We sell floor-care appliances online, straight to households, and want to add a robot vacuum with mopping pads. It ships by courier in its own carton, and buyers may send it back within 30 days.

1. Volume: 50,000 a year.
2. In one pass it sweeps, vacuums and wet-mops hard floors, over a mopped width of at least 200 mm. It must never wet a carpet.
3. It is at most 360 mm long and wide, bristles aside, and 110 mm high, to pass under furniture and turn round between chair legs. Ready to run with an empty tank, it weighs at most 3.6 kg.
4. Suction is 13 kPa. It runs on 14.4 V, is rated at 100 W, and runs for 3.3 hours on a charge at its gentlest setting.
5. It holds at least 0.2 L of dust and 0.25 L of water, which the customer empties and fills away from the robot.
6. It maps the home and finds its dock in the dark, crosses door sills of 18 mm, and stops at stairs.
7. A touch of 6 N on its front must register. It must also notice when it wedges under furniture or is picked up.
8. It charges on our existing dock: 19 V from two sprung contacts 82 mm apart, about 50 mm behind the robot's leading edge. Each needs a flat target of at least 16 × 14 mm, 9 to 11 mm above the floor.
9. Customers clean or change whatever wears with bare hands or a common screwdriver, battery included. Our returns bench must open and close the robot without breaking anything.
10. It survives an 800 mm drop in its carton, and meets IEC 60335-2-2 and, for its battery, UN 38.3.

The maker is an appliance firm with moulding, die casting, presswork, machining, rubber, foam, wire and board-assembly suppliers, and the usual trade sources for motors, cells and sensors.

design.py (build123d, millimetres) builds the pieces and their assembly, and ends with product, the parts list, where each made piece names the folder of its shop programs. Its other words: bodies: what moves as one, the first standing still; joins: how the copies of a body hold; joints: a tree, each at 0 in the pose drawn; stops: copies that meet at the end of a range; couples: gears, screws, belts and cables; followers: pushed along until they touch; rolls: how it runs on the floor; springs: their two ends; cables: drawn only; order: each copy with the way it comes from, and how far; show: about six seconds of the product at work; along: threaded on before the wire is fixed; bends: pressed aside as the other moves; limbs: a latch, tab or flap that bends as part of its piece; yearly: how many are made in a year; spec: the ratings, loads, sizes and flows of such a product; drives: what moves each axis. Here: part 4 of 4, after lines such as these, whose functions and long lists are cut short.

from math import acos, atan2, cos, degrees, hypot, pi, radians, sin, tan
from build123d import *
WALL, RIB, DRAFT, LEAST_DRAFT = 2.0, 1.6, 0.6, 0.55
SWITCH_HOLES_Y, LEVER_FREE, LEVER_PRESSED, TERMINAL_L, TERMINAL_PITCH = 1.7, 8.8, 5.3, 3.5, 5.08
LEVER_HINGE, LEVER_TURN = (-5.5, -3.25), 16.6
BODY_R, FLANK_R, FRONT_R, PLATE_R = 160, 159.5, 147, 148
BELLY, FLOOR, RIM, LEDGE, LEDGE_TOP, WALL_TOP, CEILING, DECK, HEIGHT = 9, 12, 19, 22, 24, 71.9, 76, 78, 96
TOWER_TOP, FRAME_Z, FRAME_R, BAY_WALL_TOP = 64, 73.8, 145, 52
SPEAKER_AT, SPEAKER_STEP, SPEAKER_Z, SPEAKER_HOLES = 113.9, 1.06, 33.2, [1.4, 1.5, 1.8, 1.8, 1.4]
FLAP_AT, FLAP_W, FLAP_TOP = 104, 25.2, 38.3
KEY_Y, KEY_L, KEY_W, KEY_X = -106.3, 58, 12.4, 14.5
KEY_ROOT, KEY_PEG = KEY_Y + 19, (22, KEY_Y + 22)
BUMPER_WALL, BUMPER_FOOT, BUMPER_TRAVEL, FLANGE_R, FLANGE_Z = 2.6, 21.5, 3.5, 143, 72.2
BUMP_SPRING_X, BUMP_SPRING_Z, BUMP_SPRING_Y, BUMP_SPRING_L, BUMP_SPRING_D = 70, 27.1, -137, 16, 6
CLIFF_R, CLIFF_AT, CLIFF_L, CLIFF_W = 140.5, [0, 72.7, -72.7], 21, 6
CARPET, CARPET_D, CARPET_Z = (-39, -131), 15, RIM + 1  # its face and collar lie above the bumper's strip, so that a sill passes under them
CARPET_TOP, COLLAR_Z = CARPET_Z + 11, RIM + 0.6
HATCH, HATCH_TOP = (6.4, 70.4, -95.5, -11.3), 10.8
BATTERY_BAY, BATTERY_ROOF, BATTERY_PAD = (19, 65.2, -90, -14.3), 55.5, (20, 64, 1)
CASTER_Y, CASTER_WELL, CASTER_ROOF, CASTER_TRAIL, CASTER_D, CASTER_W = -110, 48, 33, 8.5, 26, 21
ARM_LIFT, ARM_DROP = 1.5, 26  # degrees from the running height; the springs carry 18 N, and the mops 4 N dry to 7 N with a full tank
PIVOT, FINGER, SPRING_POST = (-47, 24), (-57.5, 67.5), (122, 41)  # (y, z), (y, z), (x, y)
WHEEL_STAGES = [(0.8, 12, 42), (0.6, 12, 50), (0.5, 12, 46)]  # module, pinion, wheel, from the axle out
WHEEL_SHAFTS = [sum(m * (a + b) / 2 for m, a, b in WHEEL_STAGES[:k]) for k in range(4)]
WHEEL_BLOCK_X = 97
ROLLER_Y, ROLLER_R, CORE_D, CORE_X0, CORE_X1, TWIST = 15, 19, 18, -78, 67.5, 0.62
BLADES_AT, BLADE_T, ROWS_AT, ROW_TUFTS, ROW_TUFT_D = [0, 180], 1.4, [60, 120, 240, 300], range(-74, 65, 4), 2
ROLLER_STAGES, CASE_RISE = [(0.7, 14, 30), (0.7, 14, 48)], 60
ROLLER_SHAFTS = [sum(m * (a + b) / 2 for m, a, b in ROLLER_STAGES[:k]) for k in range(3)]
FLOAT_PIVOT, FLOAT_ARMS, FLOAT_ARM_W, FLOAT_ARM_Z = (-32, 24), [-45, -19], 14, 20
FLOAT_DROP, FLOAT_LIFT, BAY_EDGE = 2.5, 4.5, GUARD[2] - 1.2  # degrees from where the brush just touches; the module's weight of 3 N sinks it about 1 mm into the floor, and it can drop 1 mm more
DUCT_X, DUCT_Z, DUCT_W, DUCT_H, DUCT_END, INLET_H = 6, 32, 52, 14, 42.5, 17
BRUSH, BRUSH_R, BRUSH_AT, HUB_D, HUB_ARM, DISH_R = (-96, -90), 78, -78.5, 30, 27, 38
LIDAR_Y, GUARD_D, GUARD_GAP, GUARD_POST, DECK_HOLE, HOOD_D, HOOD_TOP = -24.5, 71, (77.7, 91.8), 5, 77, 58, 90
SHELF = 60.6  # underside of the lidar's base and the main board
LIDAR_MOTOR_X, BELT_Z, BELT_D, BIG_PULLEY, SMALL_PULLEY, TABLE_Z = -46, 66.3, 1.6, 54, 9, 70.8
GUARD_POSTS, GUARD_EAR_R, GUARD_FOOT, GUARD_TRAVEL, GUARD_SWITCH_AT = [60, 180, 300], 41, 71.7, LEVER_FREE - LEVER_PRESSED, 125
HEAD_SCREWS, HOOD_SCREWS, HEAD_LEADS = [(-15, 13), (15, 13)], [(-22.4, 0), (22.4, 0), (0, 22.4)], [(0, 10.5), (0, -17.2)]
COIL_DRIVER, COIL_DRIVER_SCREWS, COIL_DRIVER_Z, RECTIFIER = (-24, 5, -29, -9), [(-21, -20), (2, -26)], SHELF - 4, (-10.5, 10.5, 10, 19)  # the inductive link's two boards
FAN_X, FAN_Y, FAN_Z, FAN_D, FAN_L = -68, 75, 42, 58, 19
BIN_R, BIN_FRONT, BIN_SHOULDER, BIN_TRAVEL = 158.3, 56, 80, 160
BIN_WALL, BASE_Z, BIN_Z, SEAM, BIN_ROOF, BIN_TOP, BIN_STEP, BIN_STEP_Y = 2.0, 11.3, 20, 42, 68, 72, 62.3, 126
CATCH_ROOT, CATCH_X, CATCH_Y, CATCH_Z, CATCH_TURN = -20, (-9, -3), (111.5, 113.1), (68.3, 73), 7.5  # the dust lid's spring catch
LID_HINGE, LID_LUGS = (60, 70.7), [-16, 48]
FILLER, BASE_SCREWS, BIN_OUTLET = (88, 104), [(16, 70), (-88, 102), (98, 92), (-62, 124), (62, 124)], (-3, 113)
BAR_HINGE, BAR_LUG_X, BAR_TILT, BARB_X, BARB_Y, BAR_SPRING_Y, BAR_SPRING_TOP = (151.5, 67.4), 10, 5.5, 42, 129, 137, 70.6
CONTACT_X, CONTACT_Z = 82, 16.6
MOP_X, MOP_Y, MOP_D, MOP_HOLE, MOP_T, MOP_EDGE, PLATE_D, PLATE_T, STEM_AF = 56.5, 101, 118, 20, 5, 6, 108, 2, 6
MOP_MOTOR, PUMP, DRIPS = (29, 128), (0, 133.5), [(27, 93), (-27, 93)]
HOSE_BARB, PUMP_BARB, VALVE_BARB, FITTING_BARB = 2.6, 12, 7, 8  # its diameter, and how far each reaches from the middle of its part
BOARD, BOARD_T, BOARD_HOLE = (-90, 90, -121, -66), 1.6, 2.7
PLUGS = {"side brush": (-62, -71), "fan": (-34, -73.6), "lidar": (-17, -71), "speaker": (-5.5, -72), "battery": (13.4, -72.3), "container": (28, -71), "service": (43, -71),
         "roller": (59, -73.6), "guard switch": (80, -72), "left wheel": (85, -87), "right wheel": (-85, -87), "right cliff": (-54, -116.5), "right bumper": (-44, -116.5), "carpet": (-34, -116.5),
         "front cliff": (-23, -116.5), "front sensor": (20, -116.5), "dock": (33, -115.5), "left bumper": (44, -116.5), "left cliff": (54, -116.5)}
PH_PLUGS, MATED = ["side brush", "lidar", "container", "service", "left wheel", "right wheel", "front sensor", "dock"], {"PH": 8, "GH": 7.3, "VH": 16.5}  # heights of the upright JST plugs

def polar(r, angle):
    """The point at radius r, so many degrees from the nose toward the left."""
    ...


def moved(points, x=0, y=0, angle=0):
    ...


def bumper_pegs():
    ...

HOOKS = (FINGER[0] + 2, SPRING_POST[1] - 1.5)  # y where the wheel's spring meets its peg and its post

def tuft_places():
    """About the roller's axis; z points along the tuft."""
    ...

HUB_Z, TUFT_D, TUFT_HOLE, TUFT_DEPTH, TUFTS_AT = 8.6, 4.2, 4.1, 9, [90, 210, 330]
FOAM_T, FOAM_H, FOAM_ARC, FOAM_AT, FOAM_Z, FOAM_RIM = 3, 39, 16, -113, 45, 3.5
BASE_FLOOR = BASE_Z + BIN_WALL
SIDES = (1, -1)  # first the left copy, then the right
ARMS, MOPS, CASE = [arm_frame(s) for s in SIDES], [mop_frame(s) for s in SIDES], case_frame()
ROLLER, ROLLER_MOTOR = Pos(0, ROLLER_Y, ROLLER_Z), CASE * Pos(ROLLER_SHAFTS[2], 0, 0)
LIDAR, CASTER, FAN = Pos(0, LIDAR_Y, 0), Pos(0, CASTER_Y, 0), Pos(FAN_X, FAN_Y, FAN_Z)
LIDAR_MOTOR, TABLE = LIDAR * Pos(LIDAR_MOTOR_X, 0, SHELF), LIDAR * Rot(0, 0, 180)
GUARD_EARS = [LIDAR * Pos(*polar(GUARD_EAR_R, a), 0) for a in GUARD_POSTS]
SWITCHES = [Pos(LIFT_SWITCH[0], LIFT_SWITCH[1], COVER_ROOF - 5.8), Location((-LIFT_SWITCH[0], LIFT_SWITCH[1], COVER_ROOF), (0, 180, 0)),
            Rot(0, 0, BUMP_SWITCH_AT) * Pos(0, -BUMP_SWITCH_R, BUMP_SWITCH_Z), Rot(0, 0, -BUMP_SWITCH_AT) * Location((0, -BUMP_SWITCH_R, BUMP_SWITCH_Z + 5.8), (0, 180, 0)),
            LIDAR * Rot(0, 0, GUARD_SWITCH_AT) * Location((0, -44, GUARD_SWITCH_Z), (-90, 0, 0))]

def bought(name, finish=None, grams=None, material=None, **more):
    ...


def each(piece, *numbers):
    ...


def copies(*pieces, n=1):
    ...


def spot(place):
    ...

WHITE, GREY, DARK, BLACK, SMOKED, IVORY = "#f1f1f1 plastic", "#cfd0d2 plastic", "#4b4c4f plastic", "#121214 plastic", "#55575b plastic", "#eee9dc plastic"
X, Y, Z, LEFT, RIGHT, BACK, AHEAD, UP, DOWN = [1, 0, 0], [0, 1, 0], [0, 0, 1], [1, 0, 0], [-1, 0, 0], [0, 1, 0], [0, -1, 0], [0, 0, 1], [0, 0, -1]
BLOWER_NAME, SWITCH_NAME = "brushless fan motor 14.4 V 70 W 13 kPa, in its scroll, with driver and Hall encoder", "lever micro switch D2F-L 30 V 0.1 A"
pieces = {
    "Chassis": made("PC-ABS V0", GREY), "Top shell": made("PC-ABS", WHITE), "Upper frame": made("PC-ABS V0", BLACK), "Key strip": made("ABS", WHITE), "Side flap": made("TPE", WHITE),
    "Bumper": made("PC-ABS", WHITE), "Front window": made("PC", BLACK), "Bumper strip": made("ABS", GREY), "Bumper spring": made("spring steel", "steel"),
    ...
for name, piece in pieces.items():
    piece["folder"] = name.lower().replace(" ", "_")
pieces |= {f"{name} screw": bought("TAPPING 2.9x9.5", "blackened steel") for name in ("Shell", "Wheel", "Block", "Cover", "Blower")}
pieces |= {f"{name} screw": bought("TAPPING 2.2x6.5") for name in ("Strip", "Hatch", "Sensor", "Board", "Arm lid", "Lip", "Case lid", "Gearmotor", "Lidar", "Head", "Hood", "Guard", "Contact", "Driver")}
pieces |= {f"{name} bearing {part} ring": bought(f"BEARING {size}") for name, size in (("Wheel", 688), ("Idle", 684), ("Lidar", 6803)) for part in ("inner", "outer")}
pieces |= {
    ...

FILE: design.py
    "Micro switch": bought(SWITCH_NAME, BLACK, 0.6), "Switch lever": bought(SWITCH_NAME, "stainless steel", 0.1, "stainless spring steel 301"),
    "Spring contacts": bought("six-pole pogo pin connector 2 A", BLACK, 2), "Contact pads": bought("six-pole pogo target connector 2 A", BLACK, 1.5),
}

roller_tufts = each("Roller tuft", *range(1, len(ROWS_AT) * len(ROW_TUFTS) + 1))

bodies = {
    "frame": ["Chassis-1"],
    "bumper": copies("Bumper", "Front window", "Bumper strip") + each("Strip screw", *range(1, 7)),
    "caster fork": copies("Caster fork", "Caster axle", "Caster stem", "Caster clip"), "caster roller": ["Caster roller-1"],
    "roller housing": copies("Roller housing", "Bellows", "Roller guard", "Floor lip", "Lip strip", "Gear case", "Gear case lid", "Case lid screw", "Idler pin", "Roller motor", "Bearing holder", "Idle bearing outer ring")
    + each("Lip screw", 1, 2, 3, 4) + each("Case screw", 1, 2) + each("Roller motor screw", 1, 2) + each("Gear bearing outer ring", 1, 2) + each("Pivot pin", 3, 4),
    "roller": copies("Roller core", "Roller shaft", "Drive cap", "Idle cap", "Roller gear", "Idle bearing inner ring") + each("Gear bearing inner ring", 1, 2) + each("Roller blade", 1, 2) + roller_tufts,
    "roller idler": ["Roller idler-1"], "roller rotor": copies("Roller motor rotor", "Roller pinion"),
    "side brush": copies("Side brush shaft", "Side brush hub", "Hub screw") + each("Bristle tuft", 1, 2, 3),
    "lidar": copies("Turntable", "Lidar bearing outer ring", "Angle gate", "Lidar head", "Coil rectifier", "Lidar hood") + ["Coupling coil-2"] + each("Head screw", 1, 2) + each("Hood screw", 1, 2, 3),
    "lidar rotor": copies("Lidar motor rotor", "Lidar pulley"), "lidar guard": ["Lidar guard-1"], "impeller": ["Impeller-1"],
    "container": copies("Container bottom", "Container top", "Lid gasket", "Filter gasket", "Inlet flap", "HEPA filter", "Filler plug", "Mop base", "Contact pads", "Water pump", "Tank valve", "Valve seal", "Hose tee")
    + each("Hinge pin", 1, 2) + each("Drip nozzle", 1, 2) + each("Bar spring", 1, 2) + each("Base screw", *range(1, 6)) + each("Mop gearmotor", 1, 2) + each("Mop drive screw", 1, 2, 3, 4),
    "dust lid": ["Dust lid-1"], "release bar": copies("Release bar", "Bar pin"),
}
joins = [
    ["Key strip-1", "Top shell-1", "weld"],  # ultrasonically, at the two pegs
    ["Exhaust foam-1", "Top shell-1", "glue"], ["Side flap-1", "Service port-1", "press"], ["Front window-1", "Bumper-1", "glue"], ["Battery pad-1", "Battery hatch-1", "glue"],
    *[[pad, "Chassis-1", "stake"] for pad in each("Charging pad", 1, 2)],  # their tabs are folded over, not upset
    # sensors and switches sit in pockets or on pegs, under a dab of hot-melt that peels off for repair
    *[[copy, "Chassis-1", "glue"] for copy in each("Cliff sensor", 1, 2, 3) + copies("Carpet sensor", "Speaker", "Service port") + each("Micro switch", 3, 4)], ["Micro switch-5", "Lidar base-1", "glue"],
    ["Caster stem-1", "Caster fork-1", "press"], ["Caster axle-1", "Caster fork-1", "snap"],
    ["Bellows-1", "Roller housing-1", "glue"], ["Roller guard-1", "Roller housing-1", "snap"], ["Roller pinion-1", "Roller motor rotor-1", "press"],
    ["Idler pin-1", "Gear case-1", "press"],  # this and the wheels' gear pins are only a light press, and their lids shut them in
    *[[pin, "Roller housing-1", "press"] for pin in each("Pivot pin", 3, 4)],
    *[[f"Gear bearing {part} ring-{n}", holder, "press"] for n in (1, 2) for part, holder in (("outer", "Gear case-1"), ("inner", "Roller gear-1"))],
    ["Idle bearing outer ring-1", "Bearing holder-1", "press"], ["Idle bearing inner ring-1", "Roller shaft-1", "glue"],
    *[[cap, other, "glue"] for cap in copies("Idle cap", "Drive cap") for other in copies("Roller shaft", "Roller core")],
    *[[blade, "Roller core-1", "snap"] for blade in each("Roller blade", 1, 2)], *[[tuft, "Roller core-1", "press"] for tuft in roller_tufts],
    *[[tuft, "Side brush hub-1", "press"] for tuft in each("Bristle tuft", 1, 2, 3)],
    ["Lidar bearing inner ring-1", "Lidar base-1", "glue"], ["Lidar bearing outer ring-1", "Turntable-1", "glue"], ["Lidar pulley-1", "Lidar motor rotor-1", "press"],
    ["Coupling coil-1", "Lidar base-1", "glue"], ["Coupling coil-2", "Turntable-1", "glue"], ["Angle gate-1", "Turntable-1", "glue"],
    ["Fan seal-1", "Blower-1", "glue"], ["Exhaust duct-1", "Blower-1", "press"],
    ["Container top-1", "Container bottom-1", "weld"], ["Lid gasket-1", "Container top-1", "glue"], ["Inlet flap-1", "Container top-1", "glue"], ["Filler plug-1", "Container top-1", "press"],
    *[[pin, "Container top-1", "press"] for pin in each("Hinge pin", 1, 2)], ["Release bar-1", "Bar pin-1", "snap"],
    *[[fitting, "Mop base-1", "press"] for fitting in copies("Hose tee", "Tank valve", "Water pump") + each("Drip nozzle", 1, 2)],  # the tank's floor keeps them in
    ["Filter gasket-1", "Container bottom-1", "glue"], ["Valve seal-1", "Tank valve-1", "press"], ["Valve seal-1", "Container bottom-1", "press"],  # the O-ring is squeezed between the two
]
joints = [
    {"name": "bumper", "type": "slide", "on": "frame", "moves": "bumper", "at": [0, -150, 45], "axis": Y, "range": [0, BUMPER_TRAVEL]},  # it also swings about its peg, so that a knock from the side works one switch
    {"name": "caster swivel", "type": "hinge", "on": "frame", "moves": "caster fork", "at": [0, CASTER_Y, CASTER_ROOF + 4], "axis": Z},
    {"name": "caster roller", "type": "hinge", "on": "caster fork", "moves": "caster roller", "at": [0, CASTER_Y - CASTER_TRAIL, CASTER_D / 2], "axis": X},
    {"name": "roller float", "type": "hinge", "on": "frame", "moves": "roller housing", "at": [sum(FLOAT_ARMS) / 2, *FLOAT_PIVOT], "axis": X, "range": [-FLOAT_DROP, FLOAT_LIFT], "holds_by": "load", "lifted": True},
    {"name": "roller", "type": "hinge", "on": "roller housing", "moves": "roller", "at": spot(ROLLER), "axis": X},
    {"name": "roller idler", "type": "hinge", "on": "roller housing", "moves": "roller idler", "at": spot(CASE * Pos(ROLLER_SHAFTS[1], 0, 6)), "axis": X},
    {"name": "roller rotor", "type": "hinge", "on": "roller housing", "moves": "roller rotor", "at": spot(ROLLER_MOTOR), "axis": X},
    {"name": "side brush", "type": "hinge", "on": "frame", "moves": "side brush", "at": [*BRUSH, LEDGE_TOP], "axis": Z},
    {"name": "lidar", "type": "hinge", "on": "frame", "moves": "lidar", "at": [0, LIDAR_Y, BELT_Z], "axis": Z},
    {"name": "lidar rotor", "type": "hinge", "on": "frame", "moves": "lidar rotor", "at": spot(LIDAR_MOTOR), "axis": Z},
    {"name": "lidar guard", "type": "slide", "on": "frame", "moves": "lidar guard", "at": [0, LIDAR_Y, GUARD_FOOT], "axis": DOWN, "range": [0, GUARD_TRAVEL]},  # it also tilts on its three springs
    {"name": "fan", "type": "hinge", "on": "frame", "moves": "impeller", "at": spot(FAN * Pos(0, -FAN_L, 0)), "axis": Y},
    {"name": "container", "type": "slide", "on": "frame", "moves": "container", "at": [0, MOP_Y, SEAM], "axis": Y, "range": [0, BIN_TRAVEL], "comes_out": True, "after": {"release": BAR_TILT}},
    {"name": "release", "type": "hinge", "on": "container", "moves": "release bar", "at": [0, *BAR_HINGE], "axis": X, "range": [0, BAR_TILT]},
    {"name": "dust lid", "type": "hinge", "on": "container", "moves": "dust lid", "at": [sum(LID_LUGS) / 2, *LID_HINGE], "axis": X, "range": [0, 210], "after": {"release": BAR_TILT, "container": BIN_TRAVEL, "lid catch": CATCH_TURN},
     "holds_by": ["Dust lid-1", "Container top-1"]},
]
stops = [
    {"joint": "bumper", "at": 0, "between": ["Bumper-1", "Chassis-1"]}, {"joint": "bumper", "at": BUMPER_TRAVEL, "between": ["Bumper-1", "Chassis-1"]},
    {"joint": "roller float", "at": -FLOAT_DROP, "between": ["Roller housing-1", "Chassis-1"]}, {"joint": "roller float", "at": FLOAT_LIFT, "between": ["Roller housing-1", "Chassis-1"]},
    {"joint": "lidar guard", "at": 0, "between": ["Lidar guard-1", "Guard washer-1"]}, {"joint": "lidar guard", "at": GUARD_TRAVEL, "between": ["Lidar guard-1", "Lidar base-1"]},
    {"joint": "container", "at": 0, "between": ["Mop base-1", "Chassis-1"]},
    {"joint": "release", "at": 0, "between": ["Release bar-1", "Container top-1"]}, {"joint": "release", "at": BAR_TILT, "between": ["Release bar-1", "Container top-1"]},
]
couples = [
    {"follows": "roller idler", "drive": "roller", "ratio": -ROLLER_STAGES[0][2] / ROLLER_STAGES[0][1], "between": ["Roller idler-1", "Roller gear-1"]},
    {"follows": "roller rotor", "drive": "roller idler", "ratio": -ROLLER_STAGES[1][2] / ROLLER_STAGES[1][1], "between": ["Roller pinion-1", "Roller idler-1"]},
    {"follows": "lidar rotor", "drive": "lidar", "between": ["Lidar pulley-1", "Turntable-1"], "belt": "Lidar belt-1"},
]
drives = [
    {"joint": "roller", "by": copies("Roller motor", "Roller motor rotor"), "rated": 0.06, "peak": 0.15, "speed": 7800},
    {"joint": "side brush", "by": copies("Side brush gearmotor", "Side brush shaft"), "rated": 0.04, "peak": 0.1, "speed": 1080},
    {"joint": "lidar", "by": copies("Lidar motor", "Lidar motor rotor"), "rated": 0.004, "peak": 0.01, "speed": 1800},
    {"joint": "fan", "by": copies("Blower", "Impeller"), "rated": 0.01, "peak": 0.015, "speed": 330000},
]
springs = [{"copy": f"Bumper spring-{n}", "from": ["bumper", [x, BUMP_SPRING_Y, z]], "to": ["frame", [x, BUMP_SPRING_Y + BUMP_SPRING_L, z]]} for n, (x, z) in enumerate(bumper_pegs(), 1)]
springs += [{"copy": f"Guard spring-{n}", "from": ["frame", spot(ear * Pos(0, 0, SHELF + RIB))], "to": ["lidar guard", spot(ear * Pos(0, 0, GUARD_FOOT))]} for n, ear in enumerate(GUARD_EARS, 1)]
springs += [{"copy": f"Bar spring-{n}", "from": ["container", [s * BARB_X, BAR_SPRING_Y, BIN_STEP]], "to": ["release bar", [s * BARB_X, BAR_SPRING_Y, BAR_SPRING_TOP]]} for n, s in enumerate(SIDES, 1)]
limbs = [{"name": "keys", "of": "Key strip-1", "box": [[-KEY_L, KEY_Y - KEY_W, SHELF], [KEY_L, KEY_ROOT - 0.5, DECK + 1]], "at": [0, KEY_ROOT - 0.5, CEILING - 0.6], "axis": X, "range": [0, 1.4]}]  # it also rocks, so that each end works its own switch
limbs += [{"name": "lid catch", "of": "Dust lid-1", "box": [[CATCH_ROOT + 0.2, CATCH_Y[0] - 1, BIN_ROOF], [CATCH_X[1] + 8, CATCH_Y[1] + 3, FRAME_Z]], "at": [CATCH_ROOT + 0.2, sum(CATCH_Y) / 2, LID_HINGE[1]], "axis": DOWN, "range": [0, CATCH_TURN]}]
bends = [["Bellows-1", other] for other in copies("Container bottom", "Container top", "Mop base", "Chassis", "Upper frame")]
followers = []
for n, (name, presser) in enumerate((("left lift", "Left wheel arm"), ("right lift", "Right wheel arm"), ("left bump", "Bumper"), ("right bump", "Bumper"), ("guard", "Lidar guard")), 1):
    lever, hinge = f"{name} lever", SWITCHES[n - 1] * Pos(*LEVER_HINGE, 2.9)  # the switch's own spring returns it
    bodies[lever] = copies("Switch lever", n=n)
    joints.append({"name": lever, "type": "hinge", "on": "frame", "moves": lever, "at": spot(hinge), "axis": [round(v, 4) for v in Plane(hinge).z_dir], "range": [0, LEVER_TURN]})
    stops += [{"joint": lever, "at": at, "between": copies("Switch lever", "Micro switch", n=n)} for at in (0, LEVER_TURN)]
    followers.append({"joint": lever, "between": [f"Switch lever-{n}", f"{presser}-1"], "toward": -1})


def put(names, way=None, travel=30, **more):
    return {"put": [names] if isinstance(names, str) else names, **({"from": way, "travel": travel} if way else {}), **more}


def group(name, *steps):
    return {"group": name, "steps": list(steps)}


def outward(angle):
    return [*polar(1, angle), 0]


wheel_modules, mop_discs = [], []
for n, (side, s) in enumerate((("left", 1), ("right", -1)), 1):
    arm, cover, out, inward = f"{side.title()} wheel arm-1", f"{side.title()} wheel cover-1", [s, 0, 0], [-s, 0, 0]
    pins, motor_screws, lid_screws = each("Gear pin", 2 * n - 1, 2 * n), each("Wheel motor screw", 2 * n - 1, 2 * n), each("Arm lid screw", 3 * n - 2, 3 * n - 1, 3 * n)
    bodies[f"{side} arm"] = [arm, *copies("Arm lid", "Wheel motor", "Encoder board", "Wheel bearing outer ring", "Pivot pin", n=n), *pins, *motor_screws, *lid_screws]
    bodies[f"{side} wheel"] = copies("Wheel", "Tyre", "Wheel screw", "Output gear", "Wheel bearing inner ring", n=n)
    bodies[f"{side} second gear"], bodies[f"{side} first gear"] = copies("Second gear", n=n), copies("First gear", n=n)
    bodies[f"{side} rotor"], bodies[f"{side} mop"] = copies("Wheel motor rotor", "Wheel pinion", "Encoder magnet", n=n), copies("Mop socket", "Mop plate", "Mop magnet", "Mop pad", n=n)
    joins += [[copy, arm, "press"] for copy in pins + copies("Wheel bearing outer ring", "Pivot pin", n=n)] + [[f"Micro switch-{n}", cover, "glue"]]
    joins += [[*copies(a, b, n=n), how] for a, b, how in (
        ("Wheel bearing inner ring", "Output gear", "press"), ("Tyre", "Wheel", "overmould"), ("Wheel pinion", "Wheel motor rotor", "press"), ("Encoder magnet", "Wheel motor rotor", "press"),
        ("Encoder board", "Wheel motor", "solder"), ("Mop magnet", "Mop plate", "glue"), ("Mop magnet", "Mop socket", "magnet"), ("Mop pad", "Mop plate", "glue"))]  # the pad hangs on hook tape and peels off for washing
    shafts = [f"{side} {name}" for name in ("wheel", "second gear", "first gear", "rotor")]
    gears = copies("Output gear", "Second gear", "First gear", "Wheel pinion", n=n)
    joints.append({"name": f"{side} suspension", "type": "hinge", "on": "frame", "moves": f"{side} arm", "at": [s * WHEEL_BLOCK_X, *PIVOT], "axis": RIGHT, "range": [-ARM_LIFT, ARM_DROP], "lifted": True})
    joints += [{"name": shaft, "type": "hinge", "on": f"{side} arm", "moves": shaft, "at": spot(ARMS[n - 1] * Pos(x, 0, 0)), "axis": X} for shaft, x in zip(shafts, WHEEL_SHAFTS)]
    joints.append({"name": f"{side} mop", "type": "hinge", "on": "container", "moves": f"{side} mop", "at": [s * MOP_X, MOP_Y, BASE_FLOOR], "axis": Z})
    couples += [{"follows": shafts[k + 1], "drive": shafts[k], "ratio": -wheel_teeth / pinion_teeth, "between": [gears[k + 1], gears[k]]} for k, (_, pinion_teeth, wheel_teeth) in enumerate(WHEEL_STAGES)]
    stops += [{"joint": f"{side} suspension", "at": at, "between": [arm, cover]} for at in (-ARM_LIFT, ARM_DROP)]
    springs.append({"copy": f"Wheel spring-{n}", "from": [f"{side} arm", [s * SPRING_POST[0], HOOKS[0], FINGER[1]]], "to": ["frame", [s * SPRING_POST[0], HOOKS[1], FINGER[1]]]})
    drives += [{"joint": f"{side} wheel", "by": copies("Wheel motor", "Wheel motor rotor", n=n), "rated": 0.2, "peak": 0.5, "speed": 492},
               {"joint": f"{side} mop", "by": copies("Mop gearmotor", "Mop socket", n=n), "rated": 0.12, "peak": 0.3, "speed": 1080}]
    wheel_modules += [
        group(f"{side} wheel", put(f"Wheel-{n}"), put(f"Tyre-{n}", out)),
        group(f"{side} module", put(arm), put(copies("Wheel bearing outer ring", "Wheel bearing inner ring", n=n), inward, 10), put(copies("Wheel motor", "Wheel motor rotor", n=n), inward, 25),
              put(motor_screws + pins, out, 20), put(gears[3], out, 15), put(gears[0], out), put(gears[2], out, 15), put(gears[1], out, 15), put(f"Arm lid-{n}", out, 10), put(lid_screws, out, 12),
              put(f"Encoder board-{n}", inward, 10), put(f"Encoder magnet-{n}", inward, 10), put(f"@{side} wheel", inward, 40), put(f"Wheel screw-{n}", inward, 20), put(f"Pivot block-{n}", inward, 40), put(f"Pivot pin-{n}", inward, 50)),
        put(f"@{side} module", UP, 80), put(each("Block screw", 2 * n - 1, 2 * n), UP, 60), put(f"Wheel spring-{n}", UP, 15),
        group(f"{side} cover", put(cover), put(copies("Micro switch", "Switch lever", n=n), DOWN, 45)), put(f"@{side} cover", UP, 50), put(each("Cover screw", n, n + 2), UP, 50)]
    mop_discs += [group(f"{side} mop", put(f"Mop plate-{n}"), put(f"Mop magnet-{n}", UP, 8), put(f"Mop pad-{n}", DOWN, 12)), put(f"@{side} mop", DOWN, 20)]

container = [
    group("mop drive", put("Mop base-1"), *[put(copies("Mop gearmotor", "Mop socket", n=n), UP, 15) for n in (1, 2)], put(each("Mop drive screw", 1, 2, 3, 4), DOWN, 10),
          put(copies("Water pump", "Tank valve", "Hose tee", "Contact pads") + each("Drip nozzle", 1, 2), UP, 12), put("Valve seal-1", UP, 8)),  # these go in with their hoses on
    group("container", put("Container bottom-1"), put("Container top-1", UP, 50),  # the bare halves are welded, and the tank is tried for leaks
          put("Inlet flap-1", path=[[0, 32, 0], [0, 0, 55]]), put("Lid gasket-1", UP, 8), put("Filler plug-1", UP, 10),
          put("Bar pin-1", LEFT, 40), put(each("Bar spring", 1, 2), UP, 12), put("Release bar-1", path=[[0, 4.5, 0], [0, 0, 12]]), put("@mop drive", DOWN, 40), put(each("Base screw", *range(1, 6)), DOWN, 20),
          put("Filter gasket-1", path=[[0, 3, 0], [0, 0, 55]]), put("HEPA filter-1", UP, 55), put("Dust lid-1", UP, 12), put("Hinge pin-1", RIGHT, 15), put("Hinge pin-2", LEFT, 15)),
]
order = [
    put("Chassis-1"), put(each("Charging pad", 1, 2), DOWN, 12), put(each("Cliff sensor", 1, 2, 3) + copies("Carpet sensor", "Speaker", "Service port"), UP, 60),
    put(copies("Micro switch", "Switch lever", n=3), UP, 50), put(copies("Micro switch", "Switch lever", n=4), UP, 50),
    group("caster roller", put("Caster roller-1"), put("Caster axle-1", LEFT)),
    group("caster", put("Caster fork-1"), put("Caster stem-1", DOWN, 45), put("@caster roller", DOWN)), put("@caster", DOWN, 45), put("Caster clip-1", RIGHT, 10),
    *wheel_modules,
    group("roller", put("Roller core-1"), *[put(tuft, list(Plane(place).z_dir), 5) for tuft, place in zip(roller_tufts, tuft_places())], put("Roller blade-1", UP, 10), put("Roller blade-2", DOWN, 10),
          put("Drive cap-1", LEFT, 15), put("Roller shaft-1", RIGHT, 145), put("Idle cap-1", RIGHT, 22),
          put(copies("Idle bearing outer ring", "Idle bearing inner ring"), RIGHT, 8), put("Bearing holder-1", RIGHT, 10)),
    group("roller drive", put("Gear case-1"), *[put(copies("Gear bearing outer ring", "Gear bearing inner ring", n=n), way, 15) for n, way in ((1, LEFT), (2, RIGHT))], put(copies("Roller motor", "Roller motor rotor"), RIGHT, 25),
          put(each("Roller motor screw", 1, 2) + ["Idler pin-1"], LEFT, 15), put("Roller pinion-1", LEFT, 10), put("Roller gear-1", LEFT), put("Roller idler-1", LEFT, 15), put("Gear case lid-1", LEFT, 10), put("Case lid screw-1", LEFT, 12)),
    group("roller module", put("Roller housing-1"), put("@roller", DOWN, 40), put("@roller drive", LEFT, 45), put(each("Case screw", 1, 2), LEFT, 20), put("Bellows-1", BACK, 10),
          put(each("Pivot block", 3, 4), AHEAD), put("Pivot pin-3", RIGHT, 55), put("Pivot pin-4", LEFT, 55)),
    put("@roller module", UP, 80), put(each("Block screw", 5, 6, 7, 8), UP, 60),
    put(copies("Side brush gearmotor", "Side brush shaft"), UP, 70), put(each("Gearmotor screw", 1, 2), UP, 50),
    group("fan", put(copies("Blower", "Impeller")), put("Fan seal-1", BACK, 10), put("Exhaust duct-1", RIGHT, 12)), put("@fan", UP, 70), put(each("Blower screw", 1, 2), UP, 45),
    put(copies("Spring contacts", "Front sensor"), UP, 65), put(each("Contact screw", 1, 2) + each("Sensor screw", 1, 2), UP, 65),
    group("turntable", put("Turntable-1"), put("Lidar head-1", UP, 10), put("Coil rectifier-1", UP, 18), put(each("Head screw", 1, 2), UP, 22), put("Lidar hood-1", UP, 22), put(each("Hood screw", 1, 2, 3) + ["Angle gate-1", "Coupling coil-2"], DOWN, 15)),
    group("lidar", put("Lidar base-1"), put(copies("Lidar motor", "Lidar motor rotor"), DOWN, 12), put("Coil driver-1", DOWN, 12), put(each("Driver screw", 1, 2), DOWN, 12),
          put(each("Lidar motor screw", 1, 2) + ["Coupling coil-1"], UP, 15), put("Lidar pulley-1", UP, 12),
          put(copies("Lidar bearing outer ring", "Lidar bearing inner ring"), UP, 12), put("@turntable", UP, 15), put("Lidar belt-1", in_place="wound"),  # the belt is endless, and is stretched over the hood
          put(copies("Micro switch", "Switch lever", n=5), UP, 15),
          put(each("Guard spring", 1, 2, 3), UP), put("Lidar guard-1", UP, 25), put(each("Guard washer", 1, 2, 3), UP, 25), put(each("Guard screw", 1, 2, 3), UP, 32)),
    put("@lidar", UP, 40), put(each("Lidar screw", 1, 2, 3, 4), UP, 45), put("Main board-1", UP, 40), put(each("Board screw", 1, 2, 3, 4), UP, 25),
    group("bumper", put("Bumper-1"), put("Front window-1", path=[[0, 9, 0], [0, 0, -12], [0, 30, 0]]), put(each("Bumper spring", 1, 2), BACK, 20)), put("@bumper", UP, 70),
    *container, put("@container", BACK, BIN_TRAVEL), put("Upper frame-1", path=[[0, 0.2, 0.7], [0, 0.3, 0.9], [0, 0, 50]]),
    group("top shell", put("Top shell-1"), put("Key strip-1", DOWN, 20), put("Exhaust foam-1", outward(FOAM_AT + 180), 20)), put("@top shell", UP, 80), put(each("Shell screw", *range(1, 9)), DOWN, 75),
    put("Bumper strip-1", DOWN, 25), put(each("Strip screw", *range(1, 7)), DOWN, 28), put("Side flap-1", outward(FLAP_AT), 15), put("Battery-1", DOWN, 60),
    group("hatch", put("Battery hatch-1"), put("Battery pad-1", UP, 5)), put("@hatch", turn={"at": [HATCH[1], 0, HATCH_TOP], "axis": Y, "angle": -8}, path=[[-1.45, 0, -0.1], [0, 0, -15]]), put(each("Hatch screw", 1, 2), DOWN, 20),
    group("guard", put("Roller guard-1"), put("Floor lip-1", DOWN, 10), put("Lip strip-1", DOWN, 10), put(each("Lip screw", 1, 2, 3, 4), DOWN, 12)), put("@guard", DOWN, 22),
    group("side brush", put("Side brush hub-1"), *[put(f"Bristle tuft-{k + 1}", outward(BRUSH_AT + a), 12) for k, a in enumerate(TUFTS_AT)]), put("@side brush", DOWN, 22), put("Hub screw-1", DOWN, 18),
    *mop_discs,
]


def cable(d, colours, start, *points, end, row=Z):
    """Cores side by side, from a start and its way through points (x, y, z) to an end and its way. A point that isn't on the frame names its body first; a point may add its way."""
    points = [p if isinstance(p[0], str) else ("frame", *p) for p in points]
    ways = [start, *[b[4:] or (Vector(b[1:4]) - Vector(a[1:4])).normalized() + (Vector(c[1:4]) - Vector(b[1:4])).normalized() for a, b, c in zip(points, points[1:], points[2:])], end]
    ways = [Vector(way).normalized() for way in ways]
    sides = [(Vector(row) - ways[0] * ways[0].dot(Vector(row))).normalized()]
    for before, way in zip(ways, ways[1:]):  # the row of cores turns with the cable, and doesn't twist
        sides.append(sides[-1] - (before + way) * (sides[-1].dot(way) / (1 + before.dot(way))))
    return [{"d": d, "finish": colour if colour == "clear" else f"{colour} rubber",
             "through": [[p[0], [round(v, 2) for v in Vector(p[1:4]) + side * 1.05 * d * (k - (len(colours.split()) - 1) / 2)], [round(v, 3) for v in way]] for p, way, side in zip(points, ways, sides)]}
            for k, colour in enumerate(colours.split())]


def lead(plug, d, colours, way, *points, end, pin=(0, 0), row=X):
    """It rises through an upright plug, and bends over toward the way."""
    (x, y), top, bend = moved([pin], *PLUGS[plug])[0], SHELF + BOARD_T + MATED["PH" if plug in PH_PLUGS else "GH"], 3.2
    return cable(d, colours, UP, (x, y, SHELF + BOARD_T), (x, y, top, *UP), (x + bend * way[0], y + bend * way[1], top + bend, *way), *points, end=end, row=row)


def side_lead(plug, d, colours, *points, end):
    """It leaves a lying XH plug at the board's rear edge."""
    x, z = PLUGS[plug][0], SHELF + BOARD_T + 3.2
    return cable(d, colours, BACK, (x, BOARD[3], z), (x, BOARD[3] + 3, z, *BACK), *points, end=end, row=X)


def switch_lead(n, plug, way, *points, end, pin=(0, 0), row=X):
    """Its two cores part, and are soldered to the common and the normally open terminal of a switch."""
    tips = [spot(SWITCHES[n - 1] * Pos(x, 2.8 + TERMINAL_L, 2.9)) for x in (-TERMINAL_PITCH, 0)]
    cores = lead(plug, 0.9, SIGNAL, way, *points, tips[0], end=end, pin=pin, row=row)
    for core, tip in zip(cores, tips):
        core["through"][-1][1] = tip
    return cores


def inside(d, colours, start, *points, end):
    return cable(d, colours, start, *[("container", x, y, CONTACT_Z) for x, y in points], end=end)


# Rails: VBAT 14.4 V (12 to 16.8), 7 A peak, from the battery through J1 and a 10 A fuse; 5 V, 2 A from a TPS5430; 3.3 V, 0.6 A from an AMS1117;
#   19 V from the dock through the charging pads and J2 to a BQ24650, which charges at 1.2 A to 16.8 V by itself, and to the TPS5430, so that a flat robot wakes.
# Wheel motors: a DRV8871 each, which limits them to 0.64 A and so to 0.5 N m at the wheel, with encoder and lift switch on the same plug, J3 and J4. A lift switch stops both drives; there is no stop button.
# Roller motor (2.5 A peak): switch Q1 and a shunt, J5. Side brush (0.4 A): Q2 and a shunt, J6. Blower (4.9 A): its own driver, with VBAT, speed and tacho on J7.
# Mop motors (0.8 A each, with a shunt each) and pump: Q3, Q4 and Q5, J8 and the container's contacts, which Q7 feeds through a 1.1 A resettable fuse only while the container is in:
#   a wire link behind its contact pads joins pole 3 to ground on pole 2, by which the controller knows that it is in.
# Lidar: 5 V for the coil's driver, data and motor switch Q6 on J9; guard switch J10.
# Front sensor J11, cliff sensors J12 to J14, carpet sensor J15, bumper switches J16 and J17, speaker J18, main switch (behind a 1.5 A resettable fuse) and USB J19.
POWER, SIGNAL, DATA = "red black", "white black", "red blue black"
PACK_X, PACK_Y = PLUGS["battery"]
cables = [
    *cable(1.8, "red yellow black", DOWN, (PACK_X, PACK_Y, SHELF), (PACK_X, PACK_Y, SHELF - MATED["VH"], *DOWN), (PACK_X, -74, 23, *DOWN), (PACK_X - 1, -66, 15, *BACK), (11, -58, 23, *UP), (11, -58, 39, *UP),
           (BATTERY_BAY[0] + 1.1, -58, 47), end=LEFT, row=Y),  # the loop lets the pack come out before it is unplugged
    *lead("dock", 1.6, "red", AHEAD, (34.5, -124.5, 67, *DOWN), (33, -122, 34), (29.7, -110, 18, *DOWN), (29.7, -110, 12.4), end=DOWN, pin=(-1, 0)),
    *lead("dock", 1.6, "black", AHEAD, (31, -125, 64, *DOWN), (16, -119, 51), (-18, -115, 47), (-29.7, -111, 30), (-29.7, -110, 12.4), end=DOWN, pin=(1, 0)),
    *side_lead("roller", 1.5, POWER, (65, -42, 68), (65, -8, 67), (54, 8, 61), (36, 17, 58), ("roller housing", 32, 28, 54), ("roller housing", 43, 33.5, 52), end=LEFT),
    *lead("side brush", 1.2, POWER, BACK, (-62, -62, 68, *DOWN), (-62, -62, 60, *DOWN), (-63, -66.5, 55.5), (-66, -74, 52), end=(-0.3, -0.8, -0.5)),
    *side_lead("fan", 1.6, DATA, (-45, -54, 68), (-66, -46, 70), (-75.3, -20, 69), (-75.3, 24, 60), (-70, 39, 53), (FAN_X, 46.4, 52), end=BACK),
    *lead("container", 1.2, DATA, BACK, (33, -59, 71), (43, -49.5, 68.5), (49, -30, 68.5), (52, -4, 69.5), (37, 24, 67), (35, 41, 61), (46, 49.8, 56.5), (62, 50.4, 53), (76, 54, 42), (81.5, 57.5, 26),
          (CONTACT_X, 67, 15.7, *BACK), (CONTACT_X, 74, 15.7), end=BACK),
    *lead("lidar", 1, DATA, BACK, (-14, -63.8, 69, *DOWN), (-13, -63.8, 60, *DOWN), (-12, -57, 54, *BACK), (-12, LIDAR_Y + COIL_DRIVER[2] + 3, 54), end=BACK, pin=(2, 0)),
    *cable(0.8, DATA, BACK, (-5, LIDAR_Y + COIL_DRIVER[3] - 3, 54), (0, LIDAR_Y, 59.5, *UP), (0, LIDAR_Y, SHELF + RIB), end=UP, row=X),

    *lead("lidar", 1, POWER, BACK, (-19, -64.5, 69, *DOWN), (-18, -64.5, 60, *DOWN), (-17.5, -56, 51.5), (-28, -43, 51), (-35.4, -30.5, 54), end=(-0.87, 0.5, 0), pin=(-3, 0)),
    *switch_lead(5, "guard switch", RIGHT, (69, -67, 71.8), (59, -50, 71.8), (56, -35, 66), (56, -8, 64), (48, 4, 55), (40, 0, 52), end=UP),
    *lead("front sensor", 1, DATA, AHEAD, (21, -128, 71), (22, -137, 62), end=DOWN),
    *lead("front cliff", 0.9, DATA, AHEAD, (-27, -125, 67), (-32.8, -128, 56), (-31, -133, 39), (-19, -138.5, 35.5), (-7, -140.5, 31), end=(0.7, 0, -0.7)),
    *lead("carpet", 0.9, DATA, AHEAD, (-36.5, -125, 67), (-39, -129, 56), (*CARPET, CARPET_TOP + 1), end=DOWN),
    *lead("speaker", 0.9, POWER, BACK, (-4.5, -63.8, 68, *DOWN), (-3, -63.8, 59, *DOWN), (2, -55, 50.5), (9, -38, 51), (9, -5, 53), (15, 30, 60), (22, 42, 67), (38, 50, 70), (62, 50.4, 69.5), (92, 57, 67), (127, 60, 58),
          (*polar(151.3, SPEAKER_AT), 43.2), end=DOWN),
    *lead("service", 1, DATA, BACK, (46, -58, 70), (52, -44, 63), (50, -14, 60), (38, 12, 62), (29, 34, 63), (39, 49, 65), (62, 50.2, 64.5), (92, 54, 63), (126, 54, 62), (142, 44, 52), (*polar(151.3, FLAP_AT), 37), end=DOWN),
    *inside(1.2, POWER, BACK, (CONTACT_X + 4, BIN_SHOULDER + 4), (83, 92), (76, 99), (MOP_X + 11.5, MOP_Y), end=RIGHT),
    *inside(1.2, POWER, (-0.7, 0.7, 0), (CONTACT_X - 4, BIN_SHOULDER + 4), (71, 86.5), (60, 85), (30, 82), (-20, 84.5), (-36, 88), (-MOP_X + 10, MOP_Y - 5.7), end=(-0.87, 0.5, 0)),
    *inside(1, POWER, BACK, (CONTACT_X, BIN_SHOULDER + 4), (74, 90.5), (60, 87.3), (40, 88), (30, 102), (13, 114), (9, 123), (6, PUMP[1] - 4.7), end=(-0.7, 0.7, 0)),
    *cable(0.5, "black", BACK, *[("container", CONTACT_X + x, BIN_SHOULDER + 4 + y, CONTACT_Z + 2.3) for x, y in ((4.5, 0), (3, 1.6), (1.5, 0))], end=AHEAD),  # the link from pole 2 to pole 3
    *inside(3, "clear", BACK, (BIN_OUTLET[0], BIN_OUTLET[1] + VALVE_BARB), (-3, PUMP[1] - PUMP_BARB), end=BACK),
    *inside(3, "clear", AHEAD, (3, PUMP[1] - PUMP_BARB), (3.2, 112), (0, DRIPS[0][1] + FITTING_BARB), end=AHEAD),
]
on_table = lambda *points: [("lidar", *spot(TABLE * Pos(0, y, z))) for y, z in points]
cables += [  # from the coil to the rectifier, from there to the head, and from the angle gate to the head
    *cable(0.6, POWER, (0, -1, 0.7), *on_table((5.5, TABLE_Z - RIB), (HEAD_LEADS[0][1] + 0.5, TABLE_Z + 1.5)), end=UP, row=X),
    *cable(0.6, DATA, UP, *on_table((14, TABLE_Z + 5.3), (9, TABLE_Z + 10)), end=BACK, row=X),
    *cable(0.6, DATA, UP, *on_table((HEAD_LEADS[1][1], TABLE_Z - RIB), (HEAD_LEADS[1][1], TABLE_Z)), end=UP, row=X),
]
for n, (side, s) in enumerate((("left", 1), ("right", -1)), 1):
    cables += [
        *lead(f"{side} wheel", 1.2, DATA, BACK, (s * 85, -66, 71.5), (s * 83, -32, 71.5, *BACK), (s * 82, -27.5, 67, *DOWN),
              (f"{side} arm", s * 79, -40.7, 57.5), end=DOWN, pin=(0, 4), row=X),  # the loop pays out as the wheel drops
        *switch_lead(n, f"{side} wheel", [s, 0, 0], (s * 90.5, -84, 70), (s * 90, -50, 68), (s * 90, -28, 69.5), (s * 96, -18, 69), end=AHEAD, pin=(0, -5), row=Y),
        *switch_lead(n + 2, f"{side} bumper", AHEAD, (s * 49, -123, 69.5), (s * 70, -119, 66), (s * 80, -113, 56), (s * 79.5, -105.5, 42), end=DOWN),
        *lead(f"{side} cliff", 0.9, DATA, [s, 0, 0], (s * 70, -112, 71), (s * 86, -103, 69), (s * 102, -90, 60), (s * 117, -75, 38), (s * 127, -61, 28.5), (*polar(CLIFF_R + 0.4, s * (CLIFF_AT[1] - 4.6)), 28), end=(s * 0.35, 0.94, 0), row=Y),
        *inside(3, "clear", [s, 0, 0], (s * FITTING_BARB, DRIPS[0][1]), (s * (DRIPS[0][0] - FITTING_BARB), DRIPS[0][1]), end=[s, 0, 0]),
    ]

CRUISE = 300
working = lambda t: {"side brush": 540 * t, "roller": 1440 * t, "lidar": 720 * t, "fan": 2880 * t, "left mop": 540 * t, "right mop": -540 * t}

product = {
    "name": "Robot vacuum cleaner with spinning mops and lidar",
    "yearly": 50000,
    "pieces": pieces, "bodies": bodies, "joins": joins, "joints": joints, "stops": stops, "couples": couples, "followers": followers, "drives": drives, "springs": springs, "limbs": limbs, "bends": bends,
    "rolls": {"along": AHEAD, "wheels": [["left wheel", "Tyre-1"], ["right wheel", "Tyre-2"], ["caster roller", "Caster roller-1"]]},
    "cables": cables, "order": order,
    "show": [{"move": {"lidar": 720, "fan": 1440}, "seconds": 1, "steady": True}, {"move": {"roll": CRUISE, **working(3)}, "seconds": 2.5, "steady": True},
             {"move": {"bumper": BUMPER_TRAVEL, **working(3.5)}, "seconds": 0.5, "steady": True}, {"move": {"bumper": 0, "caster swivel": 180, "roll": CRUISE / 2, **working(5.5)}, "seconds": 2, "steady": True}],
    "spec": {"size": [2 * BODY_R, 2 * BODY_R, HEIGHT], "grams": 3200, "volts": 14.4, "watts": 100, "run_hours": 3.3,
             "flows": [{"of": "air", "bar": 0.13, "in": [DUCT_X, ROLLER_Y + 12, 8], "out": [-135, 62, 50]}]},  # the water runs through the pump and the clear hoses among the cables
}
